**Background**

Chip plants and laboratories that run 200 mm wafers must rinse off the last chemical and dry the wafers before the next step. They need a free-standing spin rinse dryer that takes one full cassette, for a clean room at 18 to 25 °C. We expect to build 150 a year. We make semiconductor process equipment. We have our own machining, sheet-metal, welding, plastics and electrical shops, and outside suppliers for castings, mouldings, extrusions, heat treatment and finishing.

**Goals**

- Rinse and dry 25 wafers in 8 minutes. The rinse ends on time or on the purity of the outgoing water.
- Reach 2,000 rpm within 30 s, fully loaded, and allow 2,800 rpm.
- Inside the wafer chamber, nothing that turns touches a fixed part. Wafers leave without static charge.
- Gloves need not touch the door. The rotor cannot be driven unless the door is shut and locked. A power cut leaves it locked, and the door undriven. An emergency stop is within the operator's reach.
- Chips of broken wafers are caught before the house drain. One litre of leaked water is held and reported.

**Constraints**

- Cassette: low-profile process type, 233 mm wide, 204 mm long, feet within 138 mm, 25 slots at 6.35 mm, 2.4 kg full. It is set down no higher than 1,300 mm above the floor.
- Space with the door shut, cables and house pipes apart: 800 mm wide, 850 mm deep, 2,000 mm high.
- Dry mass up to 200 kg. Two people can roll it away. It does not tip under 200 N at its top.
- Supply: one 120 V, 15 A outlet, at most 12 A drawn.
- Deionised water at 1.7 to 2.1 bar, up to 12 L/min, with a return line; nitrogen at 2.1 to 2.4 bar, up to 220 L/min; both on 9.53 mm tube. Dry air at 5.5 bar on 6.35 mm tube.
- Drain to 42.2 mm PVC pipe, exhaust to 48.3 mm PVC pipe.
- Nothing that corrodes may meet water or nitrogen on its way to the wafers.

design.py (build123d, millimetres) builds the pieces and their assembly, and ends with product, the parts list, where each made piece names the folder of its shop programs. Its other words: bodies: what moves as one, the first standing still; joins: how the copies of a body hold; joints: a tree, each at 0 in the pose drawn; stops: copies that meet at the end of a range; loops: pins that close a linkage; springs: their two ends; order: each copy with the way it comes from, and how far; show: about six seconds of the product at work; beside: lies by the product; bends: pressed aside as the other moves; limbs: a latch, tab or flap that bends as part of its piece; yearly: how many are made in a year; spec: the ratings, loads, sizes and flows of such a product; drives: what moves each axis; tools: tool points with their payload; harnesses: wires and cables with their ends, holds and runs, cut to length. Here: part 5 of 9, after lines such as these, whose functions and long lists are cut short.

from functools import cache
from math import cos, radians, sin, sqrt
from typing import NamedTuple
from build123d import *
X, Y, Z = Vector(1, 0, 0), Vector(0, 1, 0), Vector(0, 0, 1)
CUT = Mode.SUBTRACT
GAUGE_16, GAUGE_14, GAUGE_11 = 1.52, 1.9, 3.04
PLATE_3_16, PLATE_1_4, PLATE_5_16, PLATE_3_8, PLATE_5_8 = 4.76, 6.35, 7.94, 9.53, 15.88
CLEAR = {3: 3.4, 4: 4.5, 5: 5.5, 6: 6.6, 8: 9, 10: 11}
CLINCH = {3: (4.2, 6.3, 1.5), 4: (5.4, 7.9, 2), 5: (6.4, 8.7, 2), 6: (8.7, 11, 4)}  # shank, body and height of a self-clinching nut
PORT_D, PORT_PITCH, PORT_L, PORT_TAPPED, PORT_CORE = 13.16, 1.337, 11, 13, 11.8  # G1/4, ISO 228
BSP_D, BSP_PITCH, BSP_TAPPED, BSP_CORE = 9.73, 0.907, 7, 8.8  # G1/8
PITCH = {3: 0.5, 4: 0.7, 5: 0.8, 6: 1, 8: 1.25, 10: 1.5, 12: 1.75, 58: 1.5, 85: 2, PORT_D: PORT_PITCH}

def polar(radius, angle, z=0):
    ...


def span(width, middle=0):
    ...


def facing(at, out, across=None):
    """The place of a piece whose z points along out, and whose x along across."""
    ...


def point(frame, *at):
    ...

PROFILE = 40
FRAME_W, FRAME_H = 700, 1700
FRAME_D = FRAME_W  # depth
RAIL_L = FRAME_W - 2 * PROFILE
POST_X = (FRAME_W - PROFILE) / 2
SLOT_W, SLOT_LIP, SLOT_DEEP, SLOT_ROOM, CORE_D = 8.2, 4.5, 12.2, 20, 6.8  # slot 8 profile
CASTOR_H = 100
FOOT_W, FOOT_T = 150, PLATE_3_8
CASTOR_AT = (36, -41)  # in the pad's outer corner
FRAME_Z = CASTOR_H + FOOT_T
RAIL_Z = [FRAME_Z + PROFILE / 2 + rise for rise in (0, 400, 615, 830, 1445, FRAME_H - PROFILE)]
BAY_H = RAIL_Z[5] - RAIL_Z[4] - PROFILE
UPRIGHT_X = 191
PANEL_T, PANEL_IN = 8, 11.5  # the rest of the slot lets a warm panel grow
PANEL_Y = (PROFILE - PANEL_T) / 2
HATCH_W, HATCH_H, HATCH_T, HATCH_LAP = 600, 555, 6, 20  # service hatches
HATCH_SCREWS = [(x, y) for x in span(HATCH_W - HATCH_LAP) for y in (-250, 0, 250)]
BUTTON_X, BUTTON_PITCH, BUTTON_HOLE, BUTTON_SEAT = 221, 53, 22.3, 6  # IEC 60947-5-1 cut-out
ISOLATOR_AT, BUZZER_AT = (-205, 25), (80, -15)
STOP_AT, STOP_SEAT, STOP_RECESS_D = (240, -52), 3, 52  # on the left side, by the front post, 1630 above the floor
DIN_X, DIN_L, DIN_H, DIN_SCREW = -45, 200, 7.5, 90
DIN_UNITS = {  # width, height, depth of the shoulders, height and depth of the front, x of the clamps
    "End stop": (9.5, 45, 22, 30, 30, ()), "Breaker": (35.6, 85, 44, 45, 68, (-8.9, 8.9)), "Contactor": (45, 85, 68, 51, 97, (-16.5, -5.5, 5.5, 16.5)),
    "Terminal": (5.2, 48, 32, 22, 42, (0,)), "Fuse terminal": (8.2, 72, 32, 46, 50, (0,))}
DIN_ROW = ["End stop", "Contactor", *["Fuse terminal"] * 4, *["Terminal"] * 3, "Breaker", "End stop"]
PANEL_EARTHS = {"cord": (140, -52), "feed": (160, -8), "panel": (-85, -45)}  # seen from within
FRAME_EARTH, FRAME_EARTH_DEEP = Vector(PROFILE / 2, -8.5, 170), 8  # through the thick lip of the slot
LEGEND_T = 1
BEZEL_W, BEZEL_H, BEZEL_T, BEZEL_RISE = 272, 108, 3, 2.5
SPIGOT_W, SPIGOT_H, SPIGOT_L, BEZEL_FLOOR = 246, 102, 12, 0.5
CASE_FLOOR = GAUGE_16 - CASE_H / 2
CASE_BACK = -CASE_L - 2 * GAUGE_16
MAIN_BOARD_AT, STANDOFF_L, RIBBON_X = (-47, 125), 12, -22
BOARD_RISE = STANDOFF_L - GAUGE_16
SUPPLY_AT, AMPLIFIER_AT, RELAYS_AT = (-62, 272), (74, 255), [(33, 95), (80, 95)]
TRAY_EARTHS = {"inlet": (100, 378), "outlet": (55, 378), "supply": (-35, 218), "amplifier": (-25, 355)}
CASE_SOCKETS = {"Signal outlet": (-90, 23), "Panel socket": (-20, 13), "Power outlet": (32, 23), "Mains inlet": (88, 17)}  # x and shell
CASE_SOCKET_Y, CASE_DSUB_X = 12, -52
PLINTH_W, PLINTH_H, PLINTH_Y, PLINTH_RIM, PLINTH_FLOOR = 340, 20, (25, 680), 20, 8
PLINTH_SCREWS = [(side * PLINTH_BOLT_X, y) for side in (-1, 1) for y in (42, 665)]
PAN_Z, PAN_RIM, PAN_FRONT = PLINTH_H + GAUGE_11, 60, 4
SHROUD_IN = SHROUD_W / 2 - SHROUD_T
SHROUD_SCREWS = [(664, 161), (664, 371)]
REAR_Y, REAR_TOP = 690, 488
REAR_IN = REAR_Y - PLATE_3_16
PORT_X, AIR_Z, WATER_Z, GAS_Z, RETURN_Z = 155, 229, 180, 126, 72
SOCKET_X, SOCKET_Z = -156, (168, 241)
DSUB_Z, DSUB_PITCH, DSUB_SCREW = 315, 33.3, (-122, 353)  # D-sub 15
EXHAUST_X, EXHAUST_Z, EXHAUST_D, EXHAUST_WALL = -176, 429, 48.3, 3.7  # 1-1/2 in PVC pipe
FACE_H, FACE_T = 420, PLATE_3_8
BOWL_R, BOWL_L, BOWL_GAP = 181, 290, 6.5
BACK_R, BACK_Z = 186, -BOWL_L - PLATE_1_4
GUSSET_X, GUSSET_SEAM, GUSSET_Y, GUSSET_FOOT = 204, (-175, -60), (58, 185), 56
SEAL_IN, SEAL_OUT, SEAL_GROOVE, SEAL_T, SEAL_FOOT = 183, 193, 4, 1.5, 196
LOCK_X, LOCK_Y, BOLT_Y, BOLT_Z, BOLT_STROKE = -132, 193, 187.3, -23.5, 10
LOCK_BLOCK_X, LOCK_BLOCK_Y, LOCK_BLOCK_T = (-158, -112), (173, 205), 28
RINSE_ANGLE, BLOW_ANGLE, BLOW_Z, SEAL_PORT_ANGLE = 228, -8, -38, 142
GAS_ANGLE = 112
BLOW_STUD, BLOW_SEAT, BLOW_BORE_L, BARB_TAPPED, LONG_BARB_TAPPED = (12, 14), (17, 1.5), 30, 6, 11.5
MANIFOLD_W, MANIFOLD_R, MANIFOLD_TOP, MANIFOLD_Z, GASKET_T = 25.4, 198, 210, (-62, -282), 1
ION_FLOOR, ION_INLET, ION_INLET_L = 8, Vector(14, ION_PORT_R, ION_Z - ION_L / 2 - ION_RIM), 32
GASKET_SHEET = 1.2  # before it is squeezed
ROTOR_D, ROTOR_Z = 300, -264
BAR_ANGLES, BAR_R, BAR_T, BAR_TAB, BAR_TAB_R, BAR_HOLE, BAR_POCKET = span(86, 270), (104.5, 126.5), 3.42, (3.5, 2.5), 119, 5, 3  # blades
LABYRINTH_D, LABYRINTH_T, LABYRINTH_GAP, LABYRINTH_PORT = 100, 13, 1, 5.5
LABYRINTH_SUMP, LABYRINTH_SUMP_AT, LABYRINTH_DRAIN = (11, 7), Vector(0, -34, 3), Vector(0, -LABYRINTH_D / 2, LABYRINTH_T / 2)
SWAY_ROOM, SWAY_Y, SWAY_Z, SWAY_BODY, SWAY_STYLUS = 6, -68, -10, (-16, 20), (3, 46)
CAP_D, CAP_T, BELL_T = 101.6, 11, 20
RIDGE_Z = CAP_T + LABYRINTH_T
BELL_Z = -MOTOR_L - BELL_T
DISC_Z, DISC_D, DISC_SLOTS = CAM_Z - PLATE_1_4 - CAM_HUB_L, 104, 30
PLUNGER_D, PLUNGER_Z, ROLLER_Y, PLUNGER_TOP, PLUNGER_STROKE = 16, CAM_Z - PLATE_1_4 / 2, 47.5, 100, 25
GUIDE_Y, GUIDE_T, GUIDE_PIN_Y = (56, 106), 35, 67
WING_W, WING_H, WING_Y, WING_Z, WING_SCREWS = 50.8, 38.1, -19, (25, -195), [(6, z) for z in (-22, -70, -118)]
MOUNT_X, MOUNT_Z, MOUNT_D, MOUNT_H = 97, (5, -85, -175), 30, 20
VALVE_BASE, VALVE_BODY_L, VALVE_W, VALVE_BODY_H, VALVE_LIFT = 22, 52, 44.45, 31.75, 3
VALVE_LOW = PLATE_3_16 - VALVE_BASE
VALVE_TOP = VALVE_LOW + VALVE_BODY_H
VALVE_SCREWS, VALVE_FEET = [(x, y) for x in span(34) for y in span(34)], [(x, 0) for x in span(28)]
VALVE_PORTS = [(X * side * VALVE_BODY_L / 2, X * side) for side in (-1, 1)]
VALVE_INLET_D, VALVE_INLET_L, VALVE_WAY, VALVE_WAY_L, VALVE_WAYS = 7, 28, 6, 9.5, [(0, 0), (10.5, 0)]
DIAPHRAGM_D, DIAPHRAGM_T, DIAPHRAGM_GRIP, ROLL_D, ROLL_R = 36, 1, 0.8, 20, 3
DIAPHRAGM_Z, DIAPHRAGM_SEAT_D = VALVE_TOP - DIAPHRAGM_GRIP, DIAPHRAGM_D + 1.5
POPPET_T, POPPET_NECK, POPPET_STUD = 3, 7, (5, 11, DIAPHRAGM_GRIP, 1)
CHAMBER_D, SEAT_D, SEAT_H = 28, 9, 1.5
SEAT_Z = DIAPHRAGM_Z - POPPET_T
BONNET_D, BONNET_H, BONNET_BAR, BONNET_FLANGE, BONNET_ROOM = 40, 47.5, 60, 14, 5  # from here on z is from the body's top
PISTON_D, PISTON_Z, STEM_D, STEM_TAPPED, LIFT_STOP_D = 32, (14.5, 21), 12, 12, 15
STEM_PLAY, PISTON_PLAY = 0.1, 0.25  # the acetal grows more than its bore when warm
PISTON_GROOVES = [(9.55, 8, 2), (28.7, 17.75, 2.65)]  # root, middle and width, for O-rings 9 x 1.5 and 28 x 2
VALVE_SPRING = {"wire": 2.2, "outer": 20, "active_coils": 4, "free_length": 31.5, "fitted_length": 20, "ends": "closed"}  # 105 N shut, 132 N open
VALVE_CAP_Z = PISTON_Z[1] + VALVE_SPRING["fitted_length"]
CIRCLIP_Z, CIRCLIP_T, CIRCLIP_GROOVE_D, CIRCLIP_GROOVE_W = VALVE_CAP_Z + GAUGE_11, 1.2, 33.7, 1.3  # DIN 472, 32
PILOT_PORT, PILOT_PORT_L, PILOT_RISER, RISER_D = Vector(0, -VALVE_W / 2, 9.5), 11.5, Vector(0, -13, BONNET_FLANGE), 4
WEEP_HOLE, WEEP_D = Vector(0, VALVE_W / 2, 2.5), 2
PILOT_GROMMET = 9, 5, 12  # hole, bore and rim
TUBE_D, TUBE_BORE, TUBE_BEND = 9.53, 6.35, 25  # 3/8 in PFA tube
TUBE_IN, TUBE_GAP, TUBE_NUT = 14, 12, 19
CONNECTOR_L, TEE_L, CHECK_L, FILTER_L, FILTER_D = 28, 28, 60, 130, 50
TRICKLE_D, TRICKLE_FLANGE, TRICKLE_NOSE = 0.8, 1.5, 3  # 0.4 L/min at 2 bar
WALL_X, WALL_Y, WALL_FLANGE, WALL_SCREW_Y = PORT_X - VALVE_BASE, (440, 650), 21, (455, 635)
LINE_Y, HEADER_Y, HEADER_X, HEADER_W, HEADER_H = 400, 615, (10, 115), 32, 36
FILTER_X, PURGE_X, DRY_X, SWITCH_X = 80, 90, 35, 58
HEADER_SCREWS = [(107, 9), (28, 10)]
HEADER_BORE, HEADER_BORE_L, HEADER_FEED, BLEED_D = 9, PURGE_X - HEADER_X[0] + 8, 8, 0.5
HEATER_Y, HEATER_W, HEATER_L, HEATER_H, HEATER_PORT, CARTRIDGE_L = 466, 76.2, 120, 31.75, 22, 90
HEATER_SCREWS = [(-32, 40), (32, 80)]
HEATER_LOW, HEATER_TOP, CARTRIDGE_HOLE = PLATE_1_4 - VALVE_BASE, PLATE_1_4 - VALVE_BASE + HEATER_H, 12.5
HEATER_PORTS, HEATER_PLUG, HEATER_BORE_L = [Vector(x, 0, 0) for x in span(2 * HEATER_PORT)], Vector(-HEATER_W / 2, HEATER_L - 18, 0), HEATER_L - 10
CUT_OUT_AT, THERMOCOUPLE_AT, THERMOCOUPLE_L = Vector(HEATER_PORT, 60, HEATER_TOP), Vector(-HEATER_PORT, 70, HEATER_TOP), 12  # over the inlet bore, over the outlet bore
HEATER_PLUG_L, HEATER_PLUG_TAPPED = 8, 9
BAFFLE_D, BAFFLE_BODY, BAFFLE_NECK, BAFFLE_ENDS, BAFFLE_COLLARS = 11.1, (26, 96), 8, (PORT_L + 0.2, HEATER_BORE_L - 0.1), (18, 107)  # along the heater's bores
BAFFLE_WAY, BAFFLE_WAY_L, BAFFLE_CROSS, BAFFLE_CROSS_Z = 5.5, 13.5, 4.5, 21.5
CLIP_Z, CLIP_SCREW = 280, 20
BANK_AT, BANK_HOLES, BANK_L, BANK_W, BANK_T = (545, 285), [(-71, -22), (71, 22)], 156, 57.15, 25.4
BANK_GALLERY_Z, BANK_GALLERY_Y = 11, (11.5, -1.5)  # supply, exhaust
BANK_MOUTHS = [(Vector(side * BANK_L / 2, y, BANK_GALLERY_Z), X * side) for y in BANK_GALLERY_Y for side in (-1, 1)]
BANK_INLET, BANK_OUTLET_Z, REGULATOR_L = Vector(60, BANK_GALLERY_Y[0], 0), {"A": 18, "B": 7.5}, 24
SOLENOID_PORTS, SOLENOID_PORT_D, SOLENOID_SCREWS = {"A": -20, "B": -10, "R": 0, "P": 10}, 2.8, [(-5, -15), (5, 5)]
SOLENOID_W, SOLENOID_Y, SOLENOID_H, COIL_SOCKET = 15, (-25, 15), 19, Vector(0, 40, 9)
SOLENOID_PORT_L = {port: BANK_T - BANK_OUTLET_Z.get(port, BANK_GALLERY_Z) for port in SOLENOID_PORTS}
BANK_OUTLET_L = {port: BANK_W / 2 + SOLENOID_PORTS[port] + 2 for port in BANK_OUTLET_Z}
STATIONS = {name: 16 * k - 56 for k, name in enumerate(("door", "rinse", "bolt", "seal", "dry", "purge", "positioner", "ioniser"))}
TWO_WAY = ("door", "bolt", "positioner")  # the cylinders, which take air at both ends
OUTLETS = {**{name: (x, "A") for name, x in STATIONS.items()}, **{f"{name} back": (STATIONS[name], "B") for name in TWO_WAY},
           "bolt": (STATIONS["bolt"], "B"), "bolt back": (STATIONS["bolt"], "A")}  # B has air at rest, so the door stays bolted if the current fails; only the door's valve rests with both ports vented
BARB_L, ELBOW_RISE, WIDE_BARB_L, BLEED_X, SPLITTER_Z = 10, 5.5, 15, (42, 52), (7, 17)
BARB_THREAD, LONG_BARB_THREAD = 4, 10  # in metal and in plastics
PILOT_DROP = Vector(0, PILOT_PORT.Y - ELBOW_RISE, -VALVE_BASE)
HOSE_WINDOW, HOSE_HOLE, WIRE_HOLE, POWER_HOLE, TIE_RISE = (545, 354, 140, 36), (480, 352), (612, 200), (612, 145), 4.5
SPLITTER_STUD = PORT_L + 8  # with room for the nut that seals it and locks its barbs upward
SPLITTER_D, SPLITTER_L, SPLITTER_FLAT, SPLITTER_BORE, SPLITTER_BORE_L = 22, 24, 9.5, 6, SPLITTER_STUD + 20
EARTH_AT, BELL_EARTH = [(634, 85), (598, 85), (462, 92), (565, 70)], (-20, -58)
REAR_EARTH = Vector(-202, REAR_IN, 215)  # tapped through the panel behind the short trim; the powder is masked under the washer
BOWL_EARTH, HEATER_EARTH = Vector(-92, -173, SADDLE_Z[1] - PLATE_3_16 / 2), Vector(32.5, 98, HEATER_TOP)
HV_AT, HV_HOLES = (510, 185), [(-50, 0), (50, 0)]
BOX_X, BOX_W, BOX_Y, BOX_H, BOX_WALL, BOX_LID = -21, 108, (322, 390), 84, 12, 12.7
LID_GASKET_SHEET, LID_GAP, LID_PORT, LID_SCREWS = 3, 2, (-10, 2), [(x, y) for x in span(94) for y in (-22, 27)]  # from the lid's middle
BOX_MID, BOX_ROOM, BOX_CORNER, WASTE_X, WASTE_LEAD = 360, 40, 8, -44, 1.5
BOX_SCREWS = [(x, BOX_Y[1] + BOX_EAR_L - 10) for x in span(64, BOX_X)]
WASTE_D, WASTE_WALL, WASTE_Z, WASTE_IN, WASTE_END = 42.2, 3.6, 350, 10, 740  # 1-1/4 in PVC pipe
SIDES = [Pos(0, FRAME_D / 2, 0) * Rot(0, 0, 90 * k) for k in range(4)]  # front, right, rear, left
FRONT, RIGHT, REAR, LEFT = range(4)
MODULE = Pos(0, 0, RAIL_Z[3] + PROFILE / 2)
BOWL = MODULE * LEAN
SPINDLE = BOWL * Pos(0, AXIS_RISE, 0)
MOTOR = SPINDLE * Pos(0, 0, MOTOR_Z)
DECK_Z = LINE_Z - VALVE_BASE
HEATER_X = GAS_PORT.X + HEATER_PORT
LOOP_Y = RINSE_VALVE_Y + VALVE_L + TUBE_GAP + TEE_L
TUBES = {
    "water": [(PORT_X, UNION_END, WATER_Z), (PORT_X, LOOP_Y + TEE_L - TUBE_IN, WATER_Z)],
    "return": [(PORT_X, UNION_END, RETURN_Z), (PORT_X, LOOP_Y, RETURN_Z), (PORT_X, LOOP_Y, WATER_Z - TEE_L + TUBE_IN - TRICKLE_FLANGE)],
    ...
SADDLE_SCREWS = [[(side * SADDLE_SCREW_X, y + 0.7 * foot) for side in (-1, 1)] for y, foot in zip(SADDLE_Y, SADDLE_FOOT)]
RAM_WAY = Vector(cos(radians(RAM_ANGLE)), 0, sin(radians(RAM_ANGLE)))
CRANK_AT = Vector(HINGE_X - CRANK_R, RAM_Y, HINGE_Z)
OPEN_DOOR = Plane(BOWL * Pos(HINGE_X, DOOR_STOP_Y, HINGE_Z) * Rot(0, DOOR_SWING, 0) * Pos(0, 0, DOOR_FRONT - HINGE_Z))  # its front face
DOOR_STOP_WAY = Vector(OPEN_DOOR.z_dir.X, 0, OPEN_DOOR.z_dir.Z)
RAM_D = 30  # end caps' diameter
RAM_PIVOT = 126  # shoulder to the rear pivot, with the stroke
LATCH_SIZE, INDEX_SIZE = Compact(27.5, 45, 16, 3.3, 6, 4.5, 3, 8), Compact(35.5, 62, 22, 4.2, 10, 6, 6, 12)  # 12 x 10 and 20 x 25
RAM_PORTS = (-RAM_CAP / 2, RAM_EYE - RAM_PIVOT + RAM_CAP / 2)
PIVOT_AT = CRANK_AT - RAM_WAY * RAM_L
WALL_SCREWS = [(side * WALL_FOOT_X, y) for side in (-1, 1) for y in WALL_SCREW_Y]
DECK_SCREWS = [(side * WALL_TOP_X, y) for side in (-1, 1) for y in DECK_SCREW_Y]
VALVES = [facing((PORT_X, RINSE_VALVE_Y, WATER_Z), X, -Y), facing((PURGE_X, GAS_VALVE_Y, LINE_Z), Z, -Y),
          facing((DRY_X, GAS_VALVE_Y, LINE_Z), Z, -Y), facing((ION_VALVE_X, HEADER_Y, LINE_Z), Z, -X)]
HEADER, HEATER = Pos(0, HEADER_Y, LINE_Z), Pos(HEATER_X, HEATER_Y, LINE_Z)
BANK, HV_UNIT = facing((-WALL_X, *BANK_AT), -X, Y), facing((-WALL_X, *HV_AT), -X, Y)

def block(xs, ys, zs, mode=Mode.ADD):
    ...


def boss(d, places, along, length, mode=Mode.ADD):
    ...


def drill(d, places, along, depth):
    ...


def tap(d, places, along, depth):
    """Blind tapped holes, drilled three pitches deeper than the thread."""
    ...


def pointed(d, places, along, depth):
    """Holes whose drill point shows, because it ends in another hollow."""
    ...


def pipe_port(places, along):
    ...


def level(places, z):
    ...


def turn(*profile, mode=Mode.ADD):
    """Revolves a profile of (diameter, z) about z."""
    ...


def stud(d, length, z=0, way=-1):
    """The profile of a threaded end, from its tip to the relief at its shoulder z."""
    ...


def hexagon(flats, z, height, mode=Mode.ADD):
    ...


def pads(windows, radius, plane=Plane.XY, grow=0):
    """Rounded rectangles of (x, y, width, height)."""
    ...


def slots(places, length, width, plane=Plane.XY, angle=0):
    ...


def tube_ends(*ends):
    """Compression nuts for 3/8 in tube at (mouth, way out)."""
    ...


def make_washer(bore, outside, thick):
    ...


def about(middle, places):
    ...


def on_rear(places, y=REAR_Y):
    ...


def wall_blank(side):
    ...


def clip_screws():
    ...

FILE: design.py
def make_wet_wall():
    with BuildPart() as wall:
        wall_blank(1)
        drill(CLEAR[4], [point(VALVES[0], at) for at in level(VALVE_FEET, -VALVE_BASE)] + clip_screws(), -X, GAUGE_14)
        extrude(slots([(WALL_Y[1], GAS_Z), (WALL_Y[1], AIR_Z - 3)], 100, 24, Plane.YZ.offset(WALL_X)), -GAUGE_14, mode=CUT)
        drill(25, [(WALL_X, *HOSE_HOLE)], -X, GAUGE_14)
    return wall.part


def make_dry_wall():
    with BuildPart() as wall:
        wall_blank(-1)
        drill(CLINCH[4][0], [point(BANK, *at) for at in BANK_HOLES] + [point(HV_UNIT, *at) for at in HV_HOLES], X, GAUGE_14)
        drill(25, [(-WALL_X, *at) for at in (WIRE_HOLE, POWER_HOLE)], X, GAUGE_14)
        drill(CLINCH[4][0], [(-WALL_X, *at) for at in EARTH_AT], X, GAUGE_14)
        drill(18, [point(BANK, *BANK_INLET)], X, GAUGE_14)
        extrude(pads([HOSE_WINDOW], 8, Plane.YZ.offset(-WALL_X)), GAUGE_14, mode=CUT)
    return wall.part


def make_window_edging():
    window = [(0, 0, *HOSE_WINDOW[2:])]
    with BuildPart() as edging:
        extrude(pads(window, 8), -GAUGE_14)
        for z in (1, -GAUGE_14):
            extrude(pads(window, 8, Plane.XY.offset(z), 2.5), -1)
        extrude(pads(window, 8, grow=-1), 2 * GAUGE_14, both=True, mode=CUT)
    return edging.part


def make_deck():
    feet = [point(valve, *at) for valve in VALVES[1:] for at in VALVE_FEET]
    with BuildPart() as deck:
        block(span(2 * WALL_X), WALL_Y, (-GAUGE_14, 0))
        drill(CLEAR[4], DECK_SCREWS + about((HEATER_X, HEATER_Y), HEATER_SCREWS) + level(feet, 0), -Z, GAUGE_14)
        drill(CLINCH[4][0], about((0, HEADER_Y), HEADER_SCREWS), -Z, GAUGE_14)
        drill(PILOT_GROMMET[0], level([point(valve, PILOT_DROP) for valve in VALVES[1:]], 0), -Z, GAUGE_14)
        drill(24, [(FILTER_X, HEADER_Y), (sum(BLEED_X) / 2, HEADER_Y)], -Z, GAUGE_14)
    return deck.part


def header_ports():
    """Mouth and way out: inlet, purge, dry, ioniser, pressure switch."""
    return [(Vector(FILTER_X, 0, -VALVE_BASE), -Z), (Vector(PURGE_X, -HEADER_W / 2, 0), -Y), (Vector(DRY_X, -HEADER_W / 2, 0), -Y),
            (Vector(HEADER_X[0], 0, 0), -X), (Vector(SWITCH_X, 0, HEADER_H - VALVE_BASE), Z)]


def make_header():
    bleeds = [(x, 0, -VALVE_BASE) for x in BLEED_X]  # to the labyrinth
    with BuildPart() as header:
        block(HEADER_X, span(HEADER_W), (-VALVE_BASE, HEADER_H - VALVE_BASE))
        pointed(HEADER_BORE, [(HEADER_X[0], 0, 0)], X, HEADER_BORE_L)
        drill(HEADER_FEED, [(FILTER_X, 0, -VALVE_BASE)], Z, VALVE_BASE)
        for mouth, way in header_ports():
            pipe_port([mouth], -way)
        drill(5, bleeds, Z, LONG_BARB_TAPPED)
        pointed(4.2, bleeds, Z, LONG_BARB_TAPPED + 3 * PITCH[5])
        drill(BLEED_D, bleeds, Z, VALVE_BASE)
        drill(CLEAR[4], level(HEADER_SCREWS, -VALVE_BASE), Z, HEADER_H)
    return header.part


def make_heater_block():
    with BuildPart() as heater:
        block(span(HEATER_W), (0, HEATER_L), (HEATER_LOW, HEATER_TOP))
        pointed(PORT_CORE, HEATER_PORTS, Y, HEATER_BORE_L)
        pipe_port(HEATER_PORTS, Y)
        drill(BSP_CORE, [HEATER_PLUG], X, HEATER_W / 2 + HEATER_PORT)
        drill(BSP_D, [HEATER_PLUG], X, HEATER_PLUG_TAPPED)
        drill(CARTRIDGE_HOLE, [(0, 0, 0)], Y, CARTRIDGE_L)
        drill(CLEAR[4], level(HEATER_SCREWS, HEATER_LOW), Z, HEATER_H)
        drill(4, [(0, 20, HEATER_TOP)], -Z, HEATER_TOP)
        tap(4, [CUT_OUT_AT, THERMOCOUPLE_AT], -Z, 5.5)
        tap(4, [HEATER_EARTH], -Z, 9)
    return heater.part


def make_heater_core():
    """Leaves the gas a gap of 0.35 along the hot bore. With the thermocouple held at 103 C, 1.8 g/s leave at 90 C; the cartridge then runs at 133 C and the cut-out's seat at 91."""
    collar, (mouth, foot), (near, far), (start, end) = PORT_CORE - 0.1, BAFFLE_ENDS, BAFFLE_COLLARS, BAFFLE_BODY
    with BuildPart() as core:
        turn((0, mouth), (collar, mouth), (collar, near), (BAFFLE_NECK, near), (BAFFLE_NECK, start), (BAFFLE_D, start), (BAFFLE_D, end), (BAFFLE_NECK, end), (BAFFLE_NECK, far),
             (collar, far), (collar, foot), (0, foot))
        pointed(BAFFLE_WAY, [Z * mouth], Z, BAFFLE_WAY_L)
        drill(BAFFLE_CROSS, [(-collar / 2, 0, BAFFLE_CROSS_Z)], X, collar)
    return core.part


def make_heater_pad():
    with BuildPart() as pad:
        block(span(HEATER_W + 6), (20, HEATER_L - 20), (0, PLATE_1_4))
        drill(CLEAR[4], HEATER_SCREWS, Z, VALVE_BASE)
    return pad.part


def make_cartridge():
    with BuildPart() as cartridge:
        turn((0, 0), (12.46, 0), (12.46, CARTRIDGE_L), (10, CARTRIDGE_L), (10, CARTRIDGE_L + 6), (0, CARTRIDGE_L + 6))
    return cartridge.part


def make_thermostat():
    with BuildPart() as thermostat:
        turn((0, -4), (4, -4), (4, 0), (16, 0), (16, 11), (0, 11))
        for x in (-5, 5):
            block(span(0.8, x), span(6.3), (11, 20))
    return thermostat.part


def make_thermocouple():
    with BuildPart() as thermocouple:
        turn((0, -4), (4, -4), (4, THERMOCOUPLE_L), (0, THERMOCOUPLE_L))
        hexagon(8, 0, 4)
    return thermocouple.part


def make_pressure_switch():
    with BuildPart() as switch:
        turn((0, -PORT_L), (PORT_D, -PORT_L), (PORT_D, 0), (22, 0), (22, 8), (28, 8), (28, 32), (0, 32))
        hexagon(24, 0, 8)
        for x in (-6, 6):
            block(span(0.8, x), span(6.3), (32, 41))
    return switch.part


def make_pipe_plug():
    with BuildPart() as plug:
        turn((0, -HEATER_PLUG_L), (BSP_D, -HEATER_PLUG_L), (BSP_D, 0), (14, 0), (14, 4), (0, 4))
        hexagon(5, 4, -5, CUT)
    return plug.part


def make_connector():
    with BuildPart() as connector:
        boss(PORT_D, [(0, 0, -PORT_L)], Z, PORT_L + 14)
        hexagon(19, 0, 7)
        tube_ends((Z * CONNECTOR_L, Z))
        drill(TUBE_BORE, [(0, 0, -PORT_L)], Z, PORT_L + CONNECTOR_L)
    return connector.part


def make_tee():
    with BuildPart() as tee:
        block(span(26), span(15), (-7.5, 13))
        tube_ends(*[(way * TEE_L, way) for way in (X, -X, Z)])
        drill(TUBE_BORE, [(-TEE_L, 0, 0)], X, 2 * TEE_L)
        drill(TUBE_BORE - 0.35, [(0, 0, 0)], Z, TEE_L)
    return tee.part


def make_trickle_orifice():
    """The return tube holds it in the tee's branch; it passes just enough water to keep the inlet fresh."""
    nose, flange = TUBE_BORE - 0.45, TUBE_D - 0.1
    with BuildPart() as orifice:
        turn((0, -TRICKLE_NOSE), (nose, -TRICKLE_NOSE), (nose, 0), (flange, 0), (flange, TRICKLE_FLANGE), (0, TRICKLE_FLANGE))
        drill(TRICKLE_D, [Z * TRICKLE_FLANGE], -Z, TRICKLE_FLANGE + TRICKLE_NOSE)
    return orifice.part


def in_line(d, length):
    with BuildPart() as unit:
        turn((0, 15), (15, 15), (15, 18), (d, 22), (d, length - 22), (15, length - 18), (15, length - 15), (0, length - 15))
        tube_ends((Vector(), -Z), (Z * length, Z))
        drill(TUBE_BORE, [(0, 0, 0)], Z, length)
        drill(d - 7, [(0, 0, 26)], Z, length - 52)
    return unit.part


def make_filter_clip():
    reach = WALL_X - GAUGE_14 - FILTER_X
    with BuildPart() as clip:
        block((-FILTER_D / 2 - 6, reach), span(FILTER_D + 12), span(16))
        drill(FILTER_D + 0.2, [(0, 0, -8)], Z, 16)
        tap(4, [(reach, y, 0) for y in span(2 * CLIP_SCREW)], -X, 12)
    return clip.part


def make_valve_base():
    with BuildPart() as base:
        extrude(pads([(0, 0, VALVE_BODY_L, VALVE_W)], 2), PLATE_3_16)
        drill(4, VALVE_SCREWS + VALVE_FEET, Z, PLATE_3_16)
        drill(PILOT_GROMMET[2] + 4, [(0, side * PILOT_DROP.Y) for side in (-1, 1)], Z, PLATE_3_16)
    return base.part


def make_valve_body():
    """The flow runs along +x, rises through the seat and falls to the outlet beside it."""
    floor = SEAT_Z - SEAT_H
    with BuildPart() as body:
        block(span(VALVE_BODY_L), span(VALVE_W), (VALVE_LOW, VALVE_TOP))
        turn((0, SEAT_Z), (SEAT_D, SEAT_Z), (SEAT_D, floor), (CHAMBER_D, floor), (CHAMBER_D, DIAPHRAGM_Z), (DIAPHRAGM_SEAT_D, DIAPHRAGM_Z),
             (DIAPHRAGM_SEAT_D, VALVE_TOP), (0, VALVE_TOP), mode=CUT)
        for mouth, way in VALVE_PORTS:
            pipe_port([mouth], -way)
        pointed(VALVE_INLET_D, [VALVE_PORTS[0][0]], X, VALVE_INLET_L)
        pointed(VALVE_WAY, level(VALVE_WAYS, SEAT_Z), -Z, VALVE_WAY_L)
        drill(CLEAR[4], level(VALVE_SCREWS, VALVE_LOW), Z, VALVE_BODY_H)
    return body.part


def make_valve_diaphragm():
    """Squeezed at its rim and at its middle; the fold between them rolls through the lift."""
    with BuildPart() as diaphragm:
        with BuildSketch(Plane.XZ):
            with Locations((POPPET_NECK / 2, 0)):
                Rectangle((DIAPHRAGM_D - POPPET_NECK) / 2, DIAPHRAGM_T, align=Align.MIN)
            with Locations((ROLL_D / 2, 0)):
                Circle(ROLL_R)
                Circle(ROLL_R - DIAPHRAGM_T, mode=CUT)
                Rectangle(2 * ROLL_R, ROLL_R, align=(Align.CENTER, Align.MAX), mode=CUT)
        revolve(axis=Axis.Z)
    return diaphragm.part


def make_valve_poppet():
    with BuildPart() as poppet:
        turn(*stud(*POPPET_STUD), (POPPET_NECK, DIAPHRAGM_GRIP), (POPPET_NECK, 0), (STEM_D, 0), (STEM_D, -POPPET_T), (0, -POPPET_T))
    return poppet.part


def make_valve_bonnet():
    """Pilot air lifts the piston; what passes the diaphragm or the stem's seal shows at the weep hole."""
    clip = CIRCLIP_Z + CIRCLIP_T
    with BuildPart() as bonnet:
        turn((CHAMBER_D, 0), (BONNET_BAR, 0), (BONNET_BAR, BONNET_FLANGE), (BONNET_D, BONNET_FLANGE), (BONNET_D, BONNET_H), (PISTON_D + 1, BONNET_H), (PISTON_D, BONNET_H - 1),
             (PISTON_D, BONNET_FLANGE), (STEM_D + 1, BONNET_FLANGE), (STEM_D, BONNET_FLANGE - 1), (STEM_D, BONNET_ROOM), (CHAMBER_D, BONNET_ROOM))
        block(span(VALVE_W), span(VALVE_W), (0, BONNET_H), Mode.INTERSECT)
        drill(CIRCLIP_GROOVE_D, [(0, 0, clip)], -Z, CIRCLIP_GROOVE_W)
        drill(CLEAR[4], VALVE_SCREWS, Z, BONNET_FLANGE)
        drill(5, [PILOT_PORT], Y, BARB_TAPPED)
        drill(4.2, [PILOT_PORT], Y, PILOT_PORT_L)
        drill(RISER_D, [PILOT_RISER], -Z, BONNET_FLANGE - PILOT_PORT.Z)
        drill(WEEP_D, [WEEP_HOLE], -Y, VALVE_W / 4)
    return bonnet.part


def make_valve_piston():
    """Its upper end guides the spring and meets the cap at full lift."""
    stem, land, (low, high), top = STEM_D - STEM_PLAY, PISTON_D - PISTON_PLAY, PISTON_Z, VALVE_CAP_Z - VALVE_LIFT
    with BuildPart() as piston:
        turn((0, 0), (stem, 0), (stem, low), (land, low), (land, high), (LIFT_STOP_D, high), (LIFT_STOP_D, top - 1), (LIFT_STOP_D - 2, top), (0, top))
        for root, middle, wide in PISTON_GROOVES:
            near, far = span(wide, middle)
            turn((root, near), (PISTON_D, near), (PISTON_D, far), (root, far), mode=CUT)
        tap(5, [(0, 0, 0)], Z, STEM_TAPPED)
    return piston.part


def make_valve_spring():
    return make_washer(VALVE_SPRING["outer"] - 2 * VALVE_SPRING["wire"], VALVE_SPRING["outer"], VALVE_SPRING["fitted_length"])


def make_valve_cap():
    with BuildPart() as cap:
        boss(PISTON_D - 0.3, [(0, 0, 0)], Z, GAUGE_11)
        drill(3.2, [(x, 0) for x in span(14)], Z, GAUGE_11)  # the spring's room breathes through these
    return cap.part


def make_circlip():
    with BuildPart() as clip:
        with BuildSketch():
            Circle(CIRCLIP_GROOVE_D / 2)
            with Locations((0, 0.7)):
                Circle(14.3, mode=CUT)
            with Locations(*[(x, 13.4) for x in span(12)]):
                Circle(2.1)
                Circle(1.25, mode=CUT)
            Rectangle(8, CIRCLIP_GROOVE_D, align=(Align.CENTER, Align.MIN), mode=CUT)
        extrude(amount=CIRCLIP_T)
    return clip.part


def station_ports(port, z):
    return [Vector(x, SOLENOID_PORTS[port], z) for name, x in STATIONS.items() if port != "B" or name in TWO_WAY]


def station_screws(z):
    return [Vector(station + x, y, z) for station in STATIONS.values() for x, y in SOLENOID_SCREWS]


def bank_outlet(name):
    x, port = OUTLETS[name]
    return Vector(x, -BANK_W / 2, BANK_OUTLET_Z[port])


def make_pilot_manifold():
    """Under each solenoid valve P rises from the supply gallery, R falls to the exhaust gallery, and A and B lead to the barbs."""
    with BuildPart() as manifold:
        block(span(BANK_L), span(BANK_W), (0, BANK_T))
        drill(BSP_CORE, [mouth for mouth, _ in BANK_MOUTHS[::2]], X, BANK_L)
        for mouth, way in BANK_MOUTHS:
            drill(BSP_D, [mouth], -way, BSP_TAPPED)
        drill(BSP_D, [BANK_INLET], Z, BSP_TAPPED)
        pointed(BSP_CORE, [BANK_INLET], Z, BANK_GALLERY_Z - 1)
        for name, (_, port) in OUTLETS.items():
            drill(5, [bank_outlet(name)], Y, BARB_TAPPED)
            pointed(4.2, [bank_outlet(name)], Y, BANK_OUTLET_L[port])
        for port, depth in SOLENOID_PORT_L.items():
            drill(SOLENOID_PORT_D, station_ports(port, BANK_T), -Z, depth)
        tap(3, station_screws(BANK_T), -Z, 6)
        drill(CLEAR[4], BANK_HOLES, Z, BANK_T)
    return manifold.part


def make_pilot_gasket():
    with BuildPart() as gasket:
        extrude(pads([(0, sum(SOLENOID_Y) / 2, 2 * max(STATIONS.values()) + SOLENOID_W, SOLENOID_Y[1] - SOLENOID_Y[0])], 1, grow=1.5), GASKET_SHEET)
        drill(CLEAR[3], [*station_screws(0), *[at for port in SOLENOID_PORTS for at in station_ports(port, 0)]], Z, GASKET_SHEET)
    return gasket.part


def solenoid_valve(ports, coils=1):
    with BuildPart() as valve:
        extrude(pads([(0, sum(SOLENOID_Y) / 2, SOLENOID_W, SOLENOID_Y[1] - SOLENOID_Y[0])], 1), SOLENOID_H)
        extrude(pads([(0, 11.5, SOLENOID_W - 0.5, 21)], 2.5, Plane.XZ.offset(-SOLENOID_Y[1])), COIL_SOCKET.Y - SOLENOID_Y[1], dir=Y)
        block(span(4.9 + 2.5 * coils), (COIL_SOCKET.Y - 5, COIL_SOCKET.Y), span(5.8, COIL_SOCKET.Z), CUT)
        boss(4, [(0, -5, SOLENOID_H)], Z, 1.5)  # hand override
        drill(SOLENOID_PORT_D, [(0, SOLENOID_PORTS[port]) for port in ports], Z, 8)
        drill(3.2, SOLENOID_SCREWS, Z, SOLENOID_H)
    return valve.part

def make_silencer():
    with BuildPart() as silencer:
        turn((0, -5), (BSP_D, -5), (BSP_D, 0), (10, 0), (10, 4), (8, 18), (0, 18))
        hexagon(12, 0, 4)
        drill(5.5, [(0, 0, -5)], Z, 20)
    return silencer.part


def make_gallery_plug():
    with BuildPart() as plug:
        turn((0, -5), (BSP_D, -5), (BSP_D, 0), (12, 0), (12, 2.5), (0, 2.5))
        hexagon(5, 2.5, -4, CUT)
    return plug.part


def make_seal_regulator():
    with BuildPart() as regulator:
        turn((0, -BARB_THREAD), (5, -BARB_THREAD), (5, 0), (10, 0), (10, 5), (14, 5), (14, REGULATOR_L - 2), (10, REGULATOR_L), (0, REGULATOR_L))
        hexagon(12, 0, 5)
        drill(5, [Z * REGULATOR_L], -Z, 5)
        drill(2, [Z * REGULATOR_L], -Z, REGULATOR_L + BARB_THREAD)
    return regulator.part


def make_air_switch():
    with BuildPart() as switch:
        turn((0, -5), (BSP_D, -5), (BSP_D, 0), (10, 0), (10, 5), (15, 5), (15, 24), (8, 26), (0, 26))
        hexagon(12, 0, 5)
    return switch.part


def make_gas_splitter():
    with BuildPart() as splitter:
        turn(*stud(PORT_D, SPLITTER_STUD), (SPLITTER_D, 0), (SPLITTER_D, SPLITTER_L - 1), (SPLITTER_D - 2, SPLITTER_L), (0, SPLITTER_L))
        block(span(2 * SPLITTER_FLAT), span(SPLITTER_D + 2), (-SPLITTER_STUD, SPLITTER_L), Mode.INTERSECT)
        pointed(SPLITTER_BORE, [(0, 0, -SPLITTER_STUD)], Z, SPLITTER_BORE_L)
        drill(5, [(SPLITTER_FLAT, 0, z) for z in SPLITTER_Z], -X, SPLITTER_FLAT)
    return splitter.part


def make_ioniser_supply():
    with BuildPart() as supply:
        block(span(112), span(60), (0, 3))
        extrude(pads([(0, 0, 88, 60)], 4), 42)
        drill(CLEAR[4], HV_HOLES, Z, 3)
    return supply.part


def bent_tube(name):
    """A tube along its corners, its first end at the origin."""
    corners = [Vector(at) - Vector(TUBES[name][0]) for at in TUBES[name]]
    with BuildPart() as tube:
        with BuildLine() as path:
            if len(corners) > 2:
                FilletPolyline(*corners, radius=TUBE_BEND)
            else:
                Line(*corners)
        with BuildSketch(Plane(corners[0], z_dir=corners[1])):
            Circle(TUBE_D / 2)
            Circle(TUBE_BORE / 2, mode=CUT)
        sweep(path=path.line)
    return tube.part


def make_water_tube():
    return bent_tube("water")


def make_return_tube():
    return bent_tube("return")


def make_gas_tube():
    return bent_tube("gas")


def make_rinse_tube():
    return bent_tube("rinse")


def make_purge_tube():
    return bent_tube("purge")


def make_dry_tube():
    return bent_tube("dry")


def make_hot_tube():
    return bent_tube("hot")


def make_tube_nipple():
    return make_washer(TUBE_BORE, TUBE_D, 2 * TUBE_IN + TUBE_GAP)


# ================================================================ places
def rail_at(side, tier, holes=Z):
    return SIDES[side] * facing((0, -POST_X, RAIL_Z[tier]), X, holes)


def panel_at(side, low, high, x=0):
    return SIDES[side] * facing((x, PANEL_Y - FRAME_D / 2, (RAIL_Z[low] + RAIL_Z[high]) / 2), -Y, X)


def seats(frame, places, out, across=None):
    return [frame * facing(at, out, across) for at in places]


def on_bowl(angle, radius, zs, way):
    """On the bowl's wall, pointing out (1) or in (-1)."""
    return seats(BOWL, [polar(radius, angle, z) for z in zs], polar(way, angle), Z)


def chord_seat(d):
    """How far from the axis a flat shoulder of that diameter seats in the bowl."""
    return sqrt(BOWL_R ** 2 - (d / 2) ** 2)


def on_valves(z, places=((0, 0),), out=Z):
    return [seat for valve in VALVES for seat in seats(MODULE * valve, level(places, z), out, X)]


def in_tray(places, rise=0, across=X):
    return seats(CONTROLLER, [(x, CASE_FLOOR + rise, -back) for x, back in places], Y, across)


EARTHED_RAILS = [(REAR, 4)]
PLAIN_RAILS = [*[(side, tier) for tier in (0, 4, 5) for side in range(4) if (side, tier) not in EARTHED_RAILS], (FRONT, 1), (REAR, 3)]
DRILLED_RAILS = [(FRONT, 2), (FRONT, 3), (RIGHT, 3), (LEFT, 3)]
RAILS = [rail_at(*at) for at in PLAIN_RAILS]
DRILLED = [rail_at(side, tier, Y if side else Z) for side, tier in DRILLED_RAILS]
EARTHED = [rail_at(*at) for at in EARTHED_RAILS]
BEARERS = [facing((0, y, RAIL_Z[3]), X, Z) for y in span(2 * UPRIGHT_X, FRAME_D / 2)]
UPRIGHTS = [facing((x, PROFILE / 2, (RAIL_Z[2] + RAIL_Z[3]) / 2), Z, -X) for x in (-UPRIGHT_X, UPRIGHT_X)]
POSTS = [side * facing((POST_X, -POST_X, FRAME_Z + FRAME_H / 2), Z, -X) for side in SIDES]
ON_FACE = Pos(0, PROFILE / 2, 0)
FEET = [side * Pos((FRAME_W - FOOT_W) / 2, (FOOT_W - FRAME_W) / 2, CASTOR_H) for side in SIDES]
CASTORS = [foot * Pos(*CASTOR_AT) for foot in FEET]
FORKS = [facing(castor.position, Z, X * castor.position.X) for castor in CASTORS]
COVER = panel_at(FRONT, 0, 1)
HATCHES = [panel_at(side, 3, 4) * Pos(0, 0, HATCH_T) for side in (RIGHT, LEFT)]
TRAP = Pos(WASTE_X, BOX_MID, WASTE_Z)
DRAIN_LID, KEEPER = MODULE * Pos(BOX_X, sum(BOX_Y) / 2, BOX_H + LID_GAP), MODULE * Pos(WASTE_X, BOX_MID)
CONTROLLER = panel_at(FRONT, 4, 5) * Pos(0, BEZEL_RISE, 0)
BUTTONS = [CONTROLLER * Pos(BUTTON_X, k * BUTTON_PITCH, 0) for k in (1, 0, -1)]
POWER = panel_at(REAR, 4, 5) * Pos(0, 0, GAUGE_11)
INSIDE = POWER * facing((0, 0, -GAUGE_11), -Z, -X)  # the mains panel, seen from within
DIN = INSIDE * Pos(-DIN_X, 0, 0)
ISOLATOR, STOP = POWER * Pos(*ISOLATOR_AT), panel_at(LEFT, 4, 5) * Pos(*STOP_AT, LEGEND_T) * Rot(0, 0, 90)
STAY = Pos(0, PANEL_Y - CASE_BACK, RAIL_Z[4] + PANEL_T / 2)
TRAY = in_tray([(0, 0)])[0]  # across, back from the panel's face, up from the floor
MAIN_BOARD = TRAY * Pos(*MAIN_BOARD_AT, BOARD_RISE)
SOCKETS = {
    **{name: MODULE * facing((SOCKET_X, REAR_IN, z), Y, X) for name, z in zip(("Power socket", "Signal socket"), SOCKET_Z)},
    **{name: CONTROLLER * facing((x, CASE_SOCKET_Y, CASE_BACK + GAUGE_16), -Z, X) for name, (x, _) in CASE_SOCKETS.items()},
}
DSUB = MODULE * facing((SOCKET_X, REAR_IN, DSUB_Z), Y, -X)
DSUBS = [DSUB, CONTROLLER * facing((CASE_DSUB_X, CASE_SOCKET_Y, CASE_BACK), -Z, Y)]
RAM = BOWL * facing(PIVOT_AT + RAM_WAY * RAM_PIVOT, RAM_WAY, -Y)
LINK = BOWL * facing(CRANK_AT, RAM_WAY, Y.cross(RAM_WAY))
LATCH = BOWL * facing((LOCK_BLOCK_X[1] + LATCH_SIZE.length, BOLT_Y, BOLT_Z), -X, -Z)
INDEX = MOTOR * facing((0, GUIDE_Y[1] + INDEX_SIZE.length, PLUNGER_Z), -Y, -Z)
PLUNGER = MOTOR * facing((0, ROLLER_Y, PLUNGER_Z), Y, X)
REED_SWITCHES = {"LOCKED": (LATCH, LATCH_SIZE, BOLT_STROKE / 2), "UPRIGHT": (INDEX, INDEX_SIZE, PLUNGER_STROKE / 2), "FREE": (INDEX, INDEX_SIZE, -PLUNGER_STROKE / 2)}
ROTOR = SPINDLE * Pos(0, 0, ROTOR_Z)
BLADES = [ROTOR * Rot(0, 0, angle) for angle in BAR_ANGLES]
SWAY_SWITCH = MOTOR * Pos(-MOUNT_X, SWAY_Y, SWAY_Z)
TAIL_SEAT = MOTOR * facing((0, 0, DISC_Z - GAUGE_11 - 8), -Z)
LABYRINTHS = [MOTOR * facing(Z * (RIDGE_Z + LABYRINTH_T), -Z, -X), MOTOR * Pos(0, 0, CAP_T)]
MANIFOLDS = [BOWL * Rot(0, 0, angle - 90) for angle in (RINSE_ANGLE, GAS_ANGLE)]
UNIONS = seats(MODULE, [(PORT_X, REAR_Y, z) for z in (WATER_Z, GAS_Z, RETURN_Z, AIR_Z)], Y, X)
COUPLING = MODULE * facing((EXHAUST_X, REAR_Y, EXHAUST_Z), Y, Z)
TEES = [MODULE * facing((PORT_X, LOOP_Y, WATER_Z), -Z, Y), MODULE * facing((PORT_X, LINE_Y, WATER_Z), Y, Z)]
HEADER_PORTS = [MODULE * HEADER * facing(*port) for port in header_ports()]
NIPPLES = [*[tee * facing(way * (TEE_L - TUBE_IN), way) for tee, way in ((TEES[0], -X), (TEES[1], Z), (TEES[1], X))],
           *[port * Pos(0, 0, CONNECTOR_L - TUBE_IN) for port in HEADER_PORTS[:4]]]
EARTHS = {
    "module": MODULE * facing((-WALL_X, *EARTH_AT[0]), -X, Z), "wall": MODULE * facing((GAUGE_14 - WALL_X, *EARTH_AT[1]), X, Z),
    "motor": MOTOR * facing((*BELL_EARTH, BELL_Z), -Z, -X),
    "wall middle": MODULE * facing((-WALL_X, *EARTH_AT[3]), -X, Z),
    "wall front": MODULE * facing((-WALL_X, *EARTH_AT[2]), -X, -Y), "bowl": BOWL * facing(BOWL_EARTH, -Z, -X), "heater": MODULE * HEATER * facing(HEATER_EARTH, Z, X + Y),
    **{name: TRAY * facing(at, Z, way) for (name, at), way in zip(TRAY_EARTHS.items(), (-Y, -Y, X, X))},
    **{name: INSIDE * facing(at, Z, way) for (name, at), way in zip(PANEL_EARTHS.items(), (X, -Y, -X))},
    "frame": EARTHED[0] * facing(FRAME_EARTH, X, -Z),
}
PANEL_BOND = MODULE * facing(REAR_EARTH, -Y, -Z)
AIR_SWITCH, *GALLERY_PLUGS, SILENCER = (MODULE * BANK * facing(*mouth) for mouth in BANK_MOUTHS)
SOLENOIDS = {name: MODULE * BANK * Pos(x, 0, BANK_T + GASKET_T) for name, x in STATIONS.items()}
*VALVE_ENDS, SPLITTER_PORT = [MODULE * valve * facing(*port, Z) for valve in VALVES for port in VALVE_PORTS]
SPLITTER = SPLITTER_PORT * Pos(0, 0, SPLITTER_STUD - PORT_L)
MOUNTS = seats(MOTOR, [(x, WING_Y - MOUNT_H, z) for x in (-MOUNT_X, MOUNT_X) for z in MOUNT_Z], Y)
BONNETS = on_valves(VALVE_TOP)
PORTS = {  # straight barbs
    "seal": BOWL * facing(polar((SEAL_IN + SEAL_OUT) / 2, SEAL_PORT_ANGLE, -FACE_T), -Z, polar(1, SEAL_PORT_ANGLE + 90)),
    "rinse": BONNETS[0] * facing(PILOT_PORT, -Y),
    **{name: INDEX * facing(at, -Y) for name, at in zip(("positioner", "positioner back"), INDEX_SIZE.ports)},
    **{f"splitter {k}": SPLITTER * facing((SPLITTER_FLAT, 0, z), X) for k, z in enumerate(SPLITTER_Z, 1)},
    **{f"bank {name}": MODULE * BANK * facing(bank_outlet(name) - Y * (REGULATOR_L if name == "seal" else 0), -Y) for name in OUTLETS},
}
LONG_PORTS = {
    "ioniser gas": BOWL * facing(ION_INLET, -Z),
    **{f"labyrinth {k}": ring * facing((0, LABYRINTH_D / 2, LABYRINTH_PORT), Y) for k, ring in enumerate(LABYRINTHS, 1)},
    **{f"bleed {k}": MODULE * HEADER * facing((x, 0, -VALVE_BASE), -Z) for k, x in enumerate(BLEED_X, 1)},
}
ELBOWS = {
    "door nozzle": BOWL * facing(polar(chord_seat(BLOW_SEAT[0]) + BLOW_STUD[1], BLOW_ANGLE, BLOW_Z), polar(1, BLOW_ANGLE), -Z),
    **{name: LATCH * facing(at, -Y, X) for name, at in zip(("bolt", "bolt back"), LATCH_SIZE.ports)},
    **{name: bonnet * facing(PILOT_PORT, -Y, -Z) for name, bonnet in zip(("purge", "dry", "ioniser"), BONNETS[1:])},
}
WIDE_PORTS = {
    **{name: RAM * facing((0, RAM_D / 2, z), Y) for name, z in zip(("door back", "door"), RAM_PORTS)},
    "bank inlet": MODULE * BANK * facing(BANK_INLET, -Z),
}
DRAIN_PORTS = {"labyrinth drain": LABYRINTHS[1] * facing(LABYRINTH_DRAIN, -Y), "drain lid": DRAIN_LID * Pos(*LID_PORT, BOX_LID)}
TIES = {  # the piece that each tie mount sticks on, and where
    **{name: ("Deck", MODULE * facing((x, y, DECK_Z - GAUGE_14), -Z, way)) for name, x, y, way in (
        ("under deck", -60, 485, X), ("under deck right", 70, 482, X), ("pilots", -50, 528, X), ("pilots right", 2, 530, X),
        ("bleeds", 35, 545, Y), ("bleeds front", 35, 452, Y), ("power front", -65, 452, X))},
    **{name: ("Wet wall", MODULE * facing((WALL_X, y, z), X, -Z)) for name, y, z in (("wet wall", 462, 290), ("wet wall middle", 452, 215), ("wet wall foot", 452, 105))},
    **{name: ("Rear panel", MODULE * facing((x, REAR_IN, z), -Y, way)) for name, x, z, way in (
        ("rear panel", -55, 200, Z), ("rear panel top", -97, 299, X - Z / 2), ("air 1", 62, 235, X), ("air 2", -25, 262, X), ("switches rear", -62, 338, X))},
    "gusset": ("Left gusset", MODULE * facing((-GUSSET_X, 76, 85), X, Z - Y)), "gusset foot": ("Left gusset", MODULE * facing((-180, 150, PAN_Z + PLATE_1_4), Z, Y)),
    **{name: ("Dry wall", MODULE * facing((-WALL_X, y, z), -X, way)) for name, y, z, way in (
        ("dry wall", 453, 368, Y), *[(f"coils {k}", y, 232, Y) for k, y in enumerate((518, 566, 614), 1)], ("signals outside", 475, 232, Y), ("dry wall foot", 452, 135, Z))},
    **{name: ("Dry wall", MODULE * facing((GAUGE_14 - WALL_X, y, z), X, way)) for name, y, z, way in (
        ("power", 520, 300, Y), ("signals", 520, 265, Y), ("signals front", 452, 336, Z), ("switches", 636, 310, Z))},
    **{name: ("Deck", MODULE * facing((x, y, DECK_Z), Z, -Y)) for name, x, y in (
        ("deck rear", -112, 545), ("deck left", -105, 462), ("deck edge", -122, 488), ("deck front", 2, 452), ("deck middle", 5, 560))},
    **{name: ("Pan", MODULE * facing((x, y, PAN_Z), Z, way)) for name, x, y, way in (
        ("pan right", 185, 320, Y), ("pan right rear", 178, 375, Y), ("pan left", -198, 420, Y), ("pan left front", -198, 285, Y),
        ("pan middle", 128, 410, Y), ("pan rear", 60, 615, X))},
    **{name: ("Bowl back", BOWL * facing((x, y, BACK_Z), -Z, polar(1, angle))) for name, x, y, angle in (
        ("bowl top", -12, 150, 0), ("bowl crown", 55, 122, -32), ("bowl back", 140, 60, -45), ("blanket tie", 100, 122, 0),
        ("rim 1", -144, -12, 70), ("rim 2", -122, -20, 70), ("emitter 1", -96, 80, 70), ("emitter 2", -74, 72, 70), ("crown 1", -66, 148, 70), ("crown 2", -44, 142, 70))},
    **{f"face {k}": ("Face plate", BOWL * facing((x, y, -FACE_T), -Z, polar(1, angle))) for k, (x, y, angle) in enumerate(((-180, 130, 70), (-201, 0, 90), (-180, -135, 100)), 1)},
    **{name: ("Controller tray", TRAY * facing((x, back), Z, -Y)) for name, x, back in (("tray rear", 12, 315), ("tray front", 22, 185))},
    **{f"tray side {k}": ("Controller tray", TRAY * facing((-SPIGOT_W / 2, back, 60), X, -Y)) for k, back in enumerate((315, 240, 170, 125), 1)},
    "amplifier top": ("Motor amplifier", TRAY * Pos(AMPLIFIER_AT) * facing((28.7, -44, 38), Z, Y)),
    **{name: ("Power panel", INSIDE * facing(at, Z, -X)) for name, at in (("stop coil", (-80, 48)), ("stop corner", (-200, 48)), ("stop signal", (-135, 12)))},
}


def on_rail(name):
    widths = [DIN_UNITS[unit][0] for unit in DIN_ROW]
    return [DIN * Pos(sum(widths[:k]) + (widths[k] - sum(widths)) / 2, 0, DIN_H) for k, unit in enumerate(DIN_ROW) if unit == name]


def behind(seat, thick):
    return seat * facing((0, 0, -thick), -Z)


CLINCHED = {  # by thread: the sheet that each clinch nut is pressed into, and where
    3: [("Socket plate", behind(DSUB * Pos(x, 0), GAUGE_14)) for x in span(DSUB_PITCH)],
    4: [
        *[("Wet wall" if x > 0 else "Dry wall", behind(MODULE * Pos(x, y, DECK_Z), 2 * GAUGE_14)) for x, y in DECK_SCREWS],
        *[("Dry wall", behind(MODULE * frame * Pos(*at), GAUGE_14)) for frame, holes in ((BANK, BANK_HOLES), (HV_UNIT, HV_HOLES)) for at in holes],
        *[("Dry wall", behind(EARTHS[name], GAUGE_14)) for name in ("module", "wall", "wall middle", "wall front")],
        *[("Deck", behind(MODULE * HEADER * Pos(*at), VALVE_BASE + GAUGE_14)) for at in HEADER_SCREWS],
        *[(trim, behind(MODULE * facing((side * SHROUD_IN, y, z), X * side), GAUGE_14)) for trim, side in (("Short trim", -1), ("Long trim", 1)) for y, z in SHROUD_SCREWS],
        ("Socket plate", behind(MODULE * facing(*on_rear([DSUB_SCREW], REAR_IN), Y), GAUGE_14)), ("Rear saddle", behind(EARTHS["bowl"], PLATE_3_16)),
        *[("Power panel", behind(seat, GAUGE_11)) for seat in (*[DIN * Pos(x, 0) for x in span(2 * DIN_SCREW)], *[EARTHS[name] for name in PANEL_EARTHS])]],
    5: [("Pan", seat) for seat in seats(MODULE, level(PLINTH_SCREWS, PAN_Z), Z) + seats(MODULE, level(WALL_SCREWS + BOX_SCREWS, PLINTH_H), -Z)],
    6: [(foot, MODULE * Pos(*at, PAN_Z + PLATE_3_16)) for foot, holes in zip(("Front saddle", "Rear saddle"), SADDLE_SCREWS) for at in holes],
}
PLACES = {
    # cabinet
    "Post": POSTS,
    "Rail": RAILS,
    "Drilled rail": DRILLED,
    "Earthed rail": EARTHED,
    "Bearer": BEARERS,
    "Upright": UPRIGHTS,
    "Frame screw": [bar * facing(Z * end * (length / 2 + SLOT_LIP), Z * end) for bars, length in ((RAILS + DRILLED + EARTHED + BEARERS, RAIL_L), (UPRIGHTS, BAY_H)) for bar in bars for end in (-1, 1)],
    "Post strip": [post * Rot(0, 0, angle) * ON_FACE for post in POSTS for angle in (0, 90)],
    "Rail strip": [rail_at(*at) * ON_FACE for at in PLAIN_RAILS + DRILLED_RAILS + EARTHED_RAILS],
    "Upright strip": [upright * ON_FACE for upright in UPRIGHTS],
    "Control panel": [panel_at(FRONT, 4, 5)],
    "Surround panel": [panel_at(side, 3, 4) for side in (FRONT, REAR)],
    "Door stop": [facing(Axis(OPEN_DOOR.origin, OPEN_DOOR.x_dir).intersect(Plane.XZ.offset(-PANEL_Y - PANEL_T)), DOOR_STOP_WAY.cross(Y), DOOR_STOP_WAY)],
    "Middle panel": [panel_at(FRONT, 2, 3)],
    "Small panel": [panel_at(FRONT, 2, 3, x) for x in span(POST_X + UPRIGHT_X)],
    "Blank panel": [panel_at(FRONT, 1, 2), panel_at(RIGHT, 4, 5)],
    "Stop panel": [panel_at(LEFT, 4, 5)],
    "Access panel": [COVER],
    "Lower side panel": [panel_at(side, 0, 3) for side in (RIGHT, LEFT)],
    "Upper side panel": [panel_at(side, 3, 4) for side in (RIGHT, LEFT)],
    "Side hatch": HATCHES,
    "Hatch screw": [hatch * Pos(*at) for hatch in HATCHES for at in HATCH_SCREWS],
    "Lower rear panel": [panel_at(REAR, 0, 3)],
    "Upper rear panel": [panel_at(REAR, 4, 5)],
    "Level panel": [Pos(0, FRAME_D / 2, RAIL_Z[tier]) for tier in (0, 5)],
    "Shelf": [Pos(0, FRAME_D / 2, RAIL_Z[4])],
    "Cover frame": [COVER * Pos(0, 0, -PANEL_T)],
    "Access cover": [COVER],
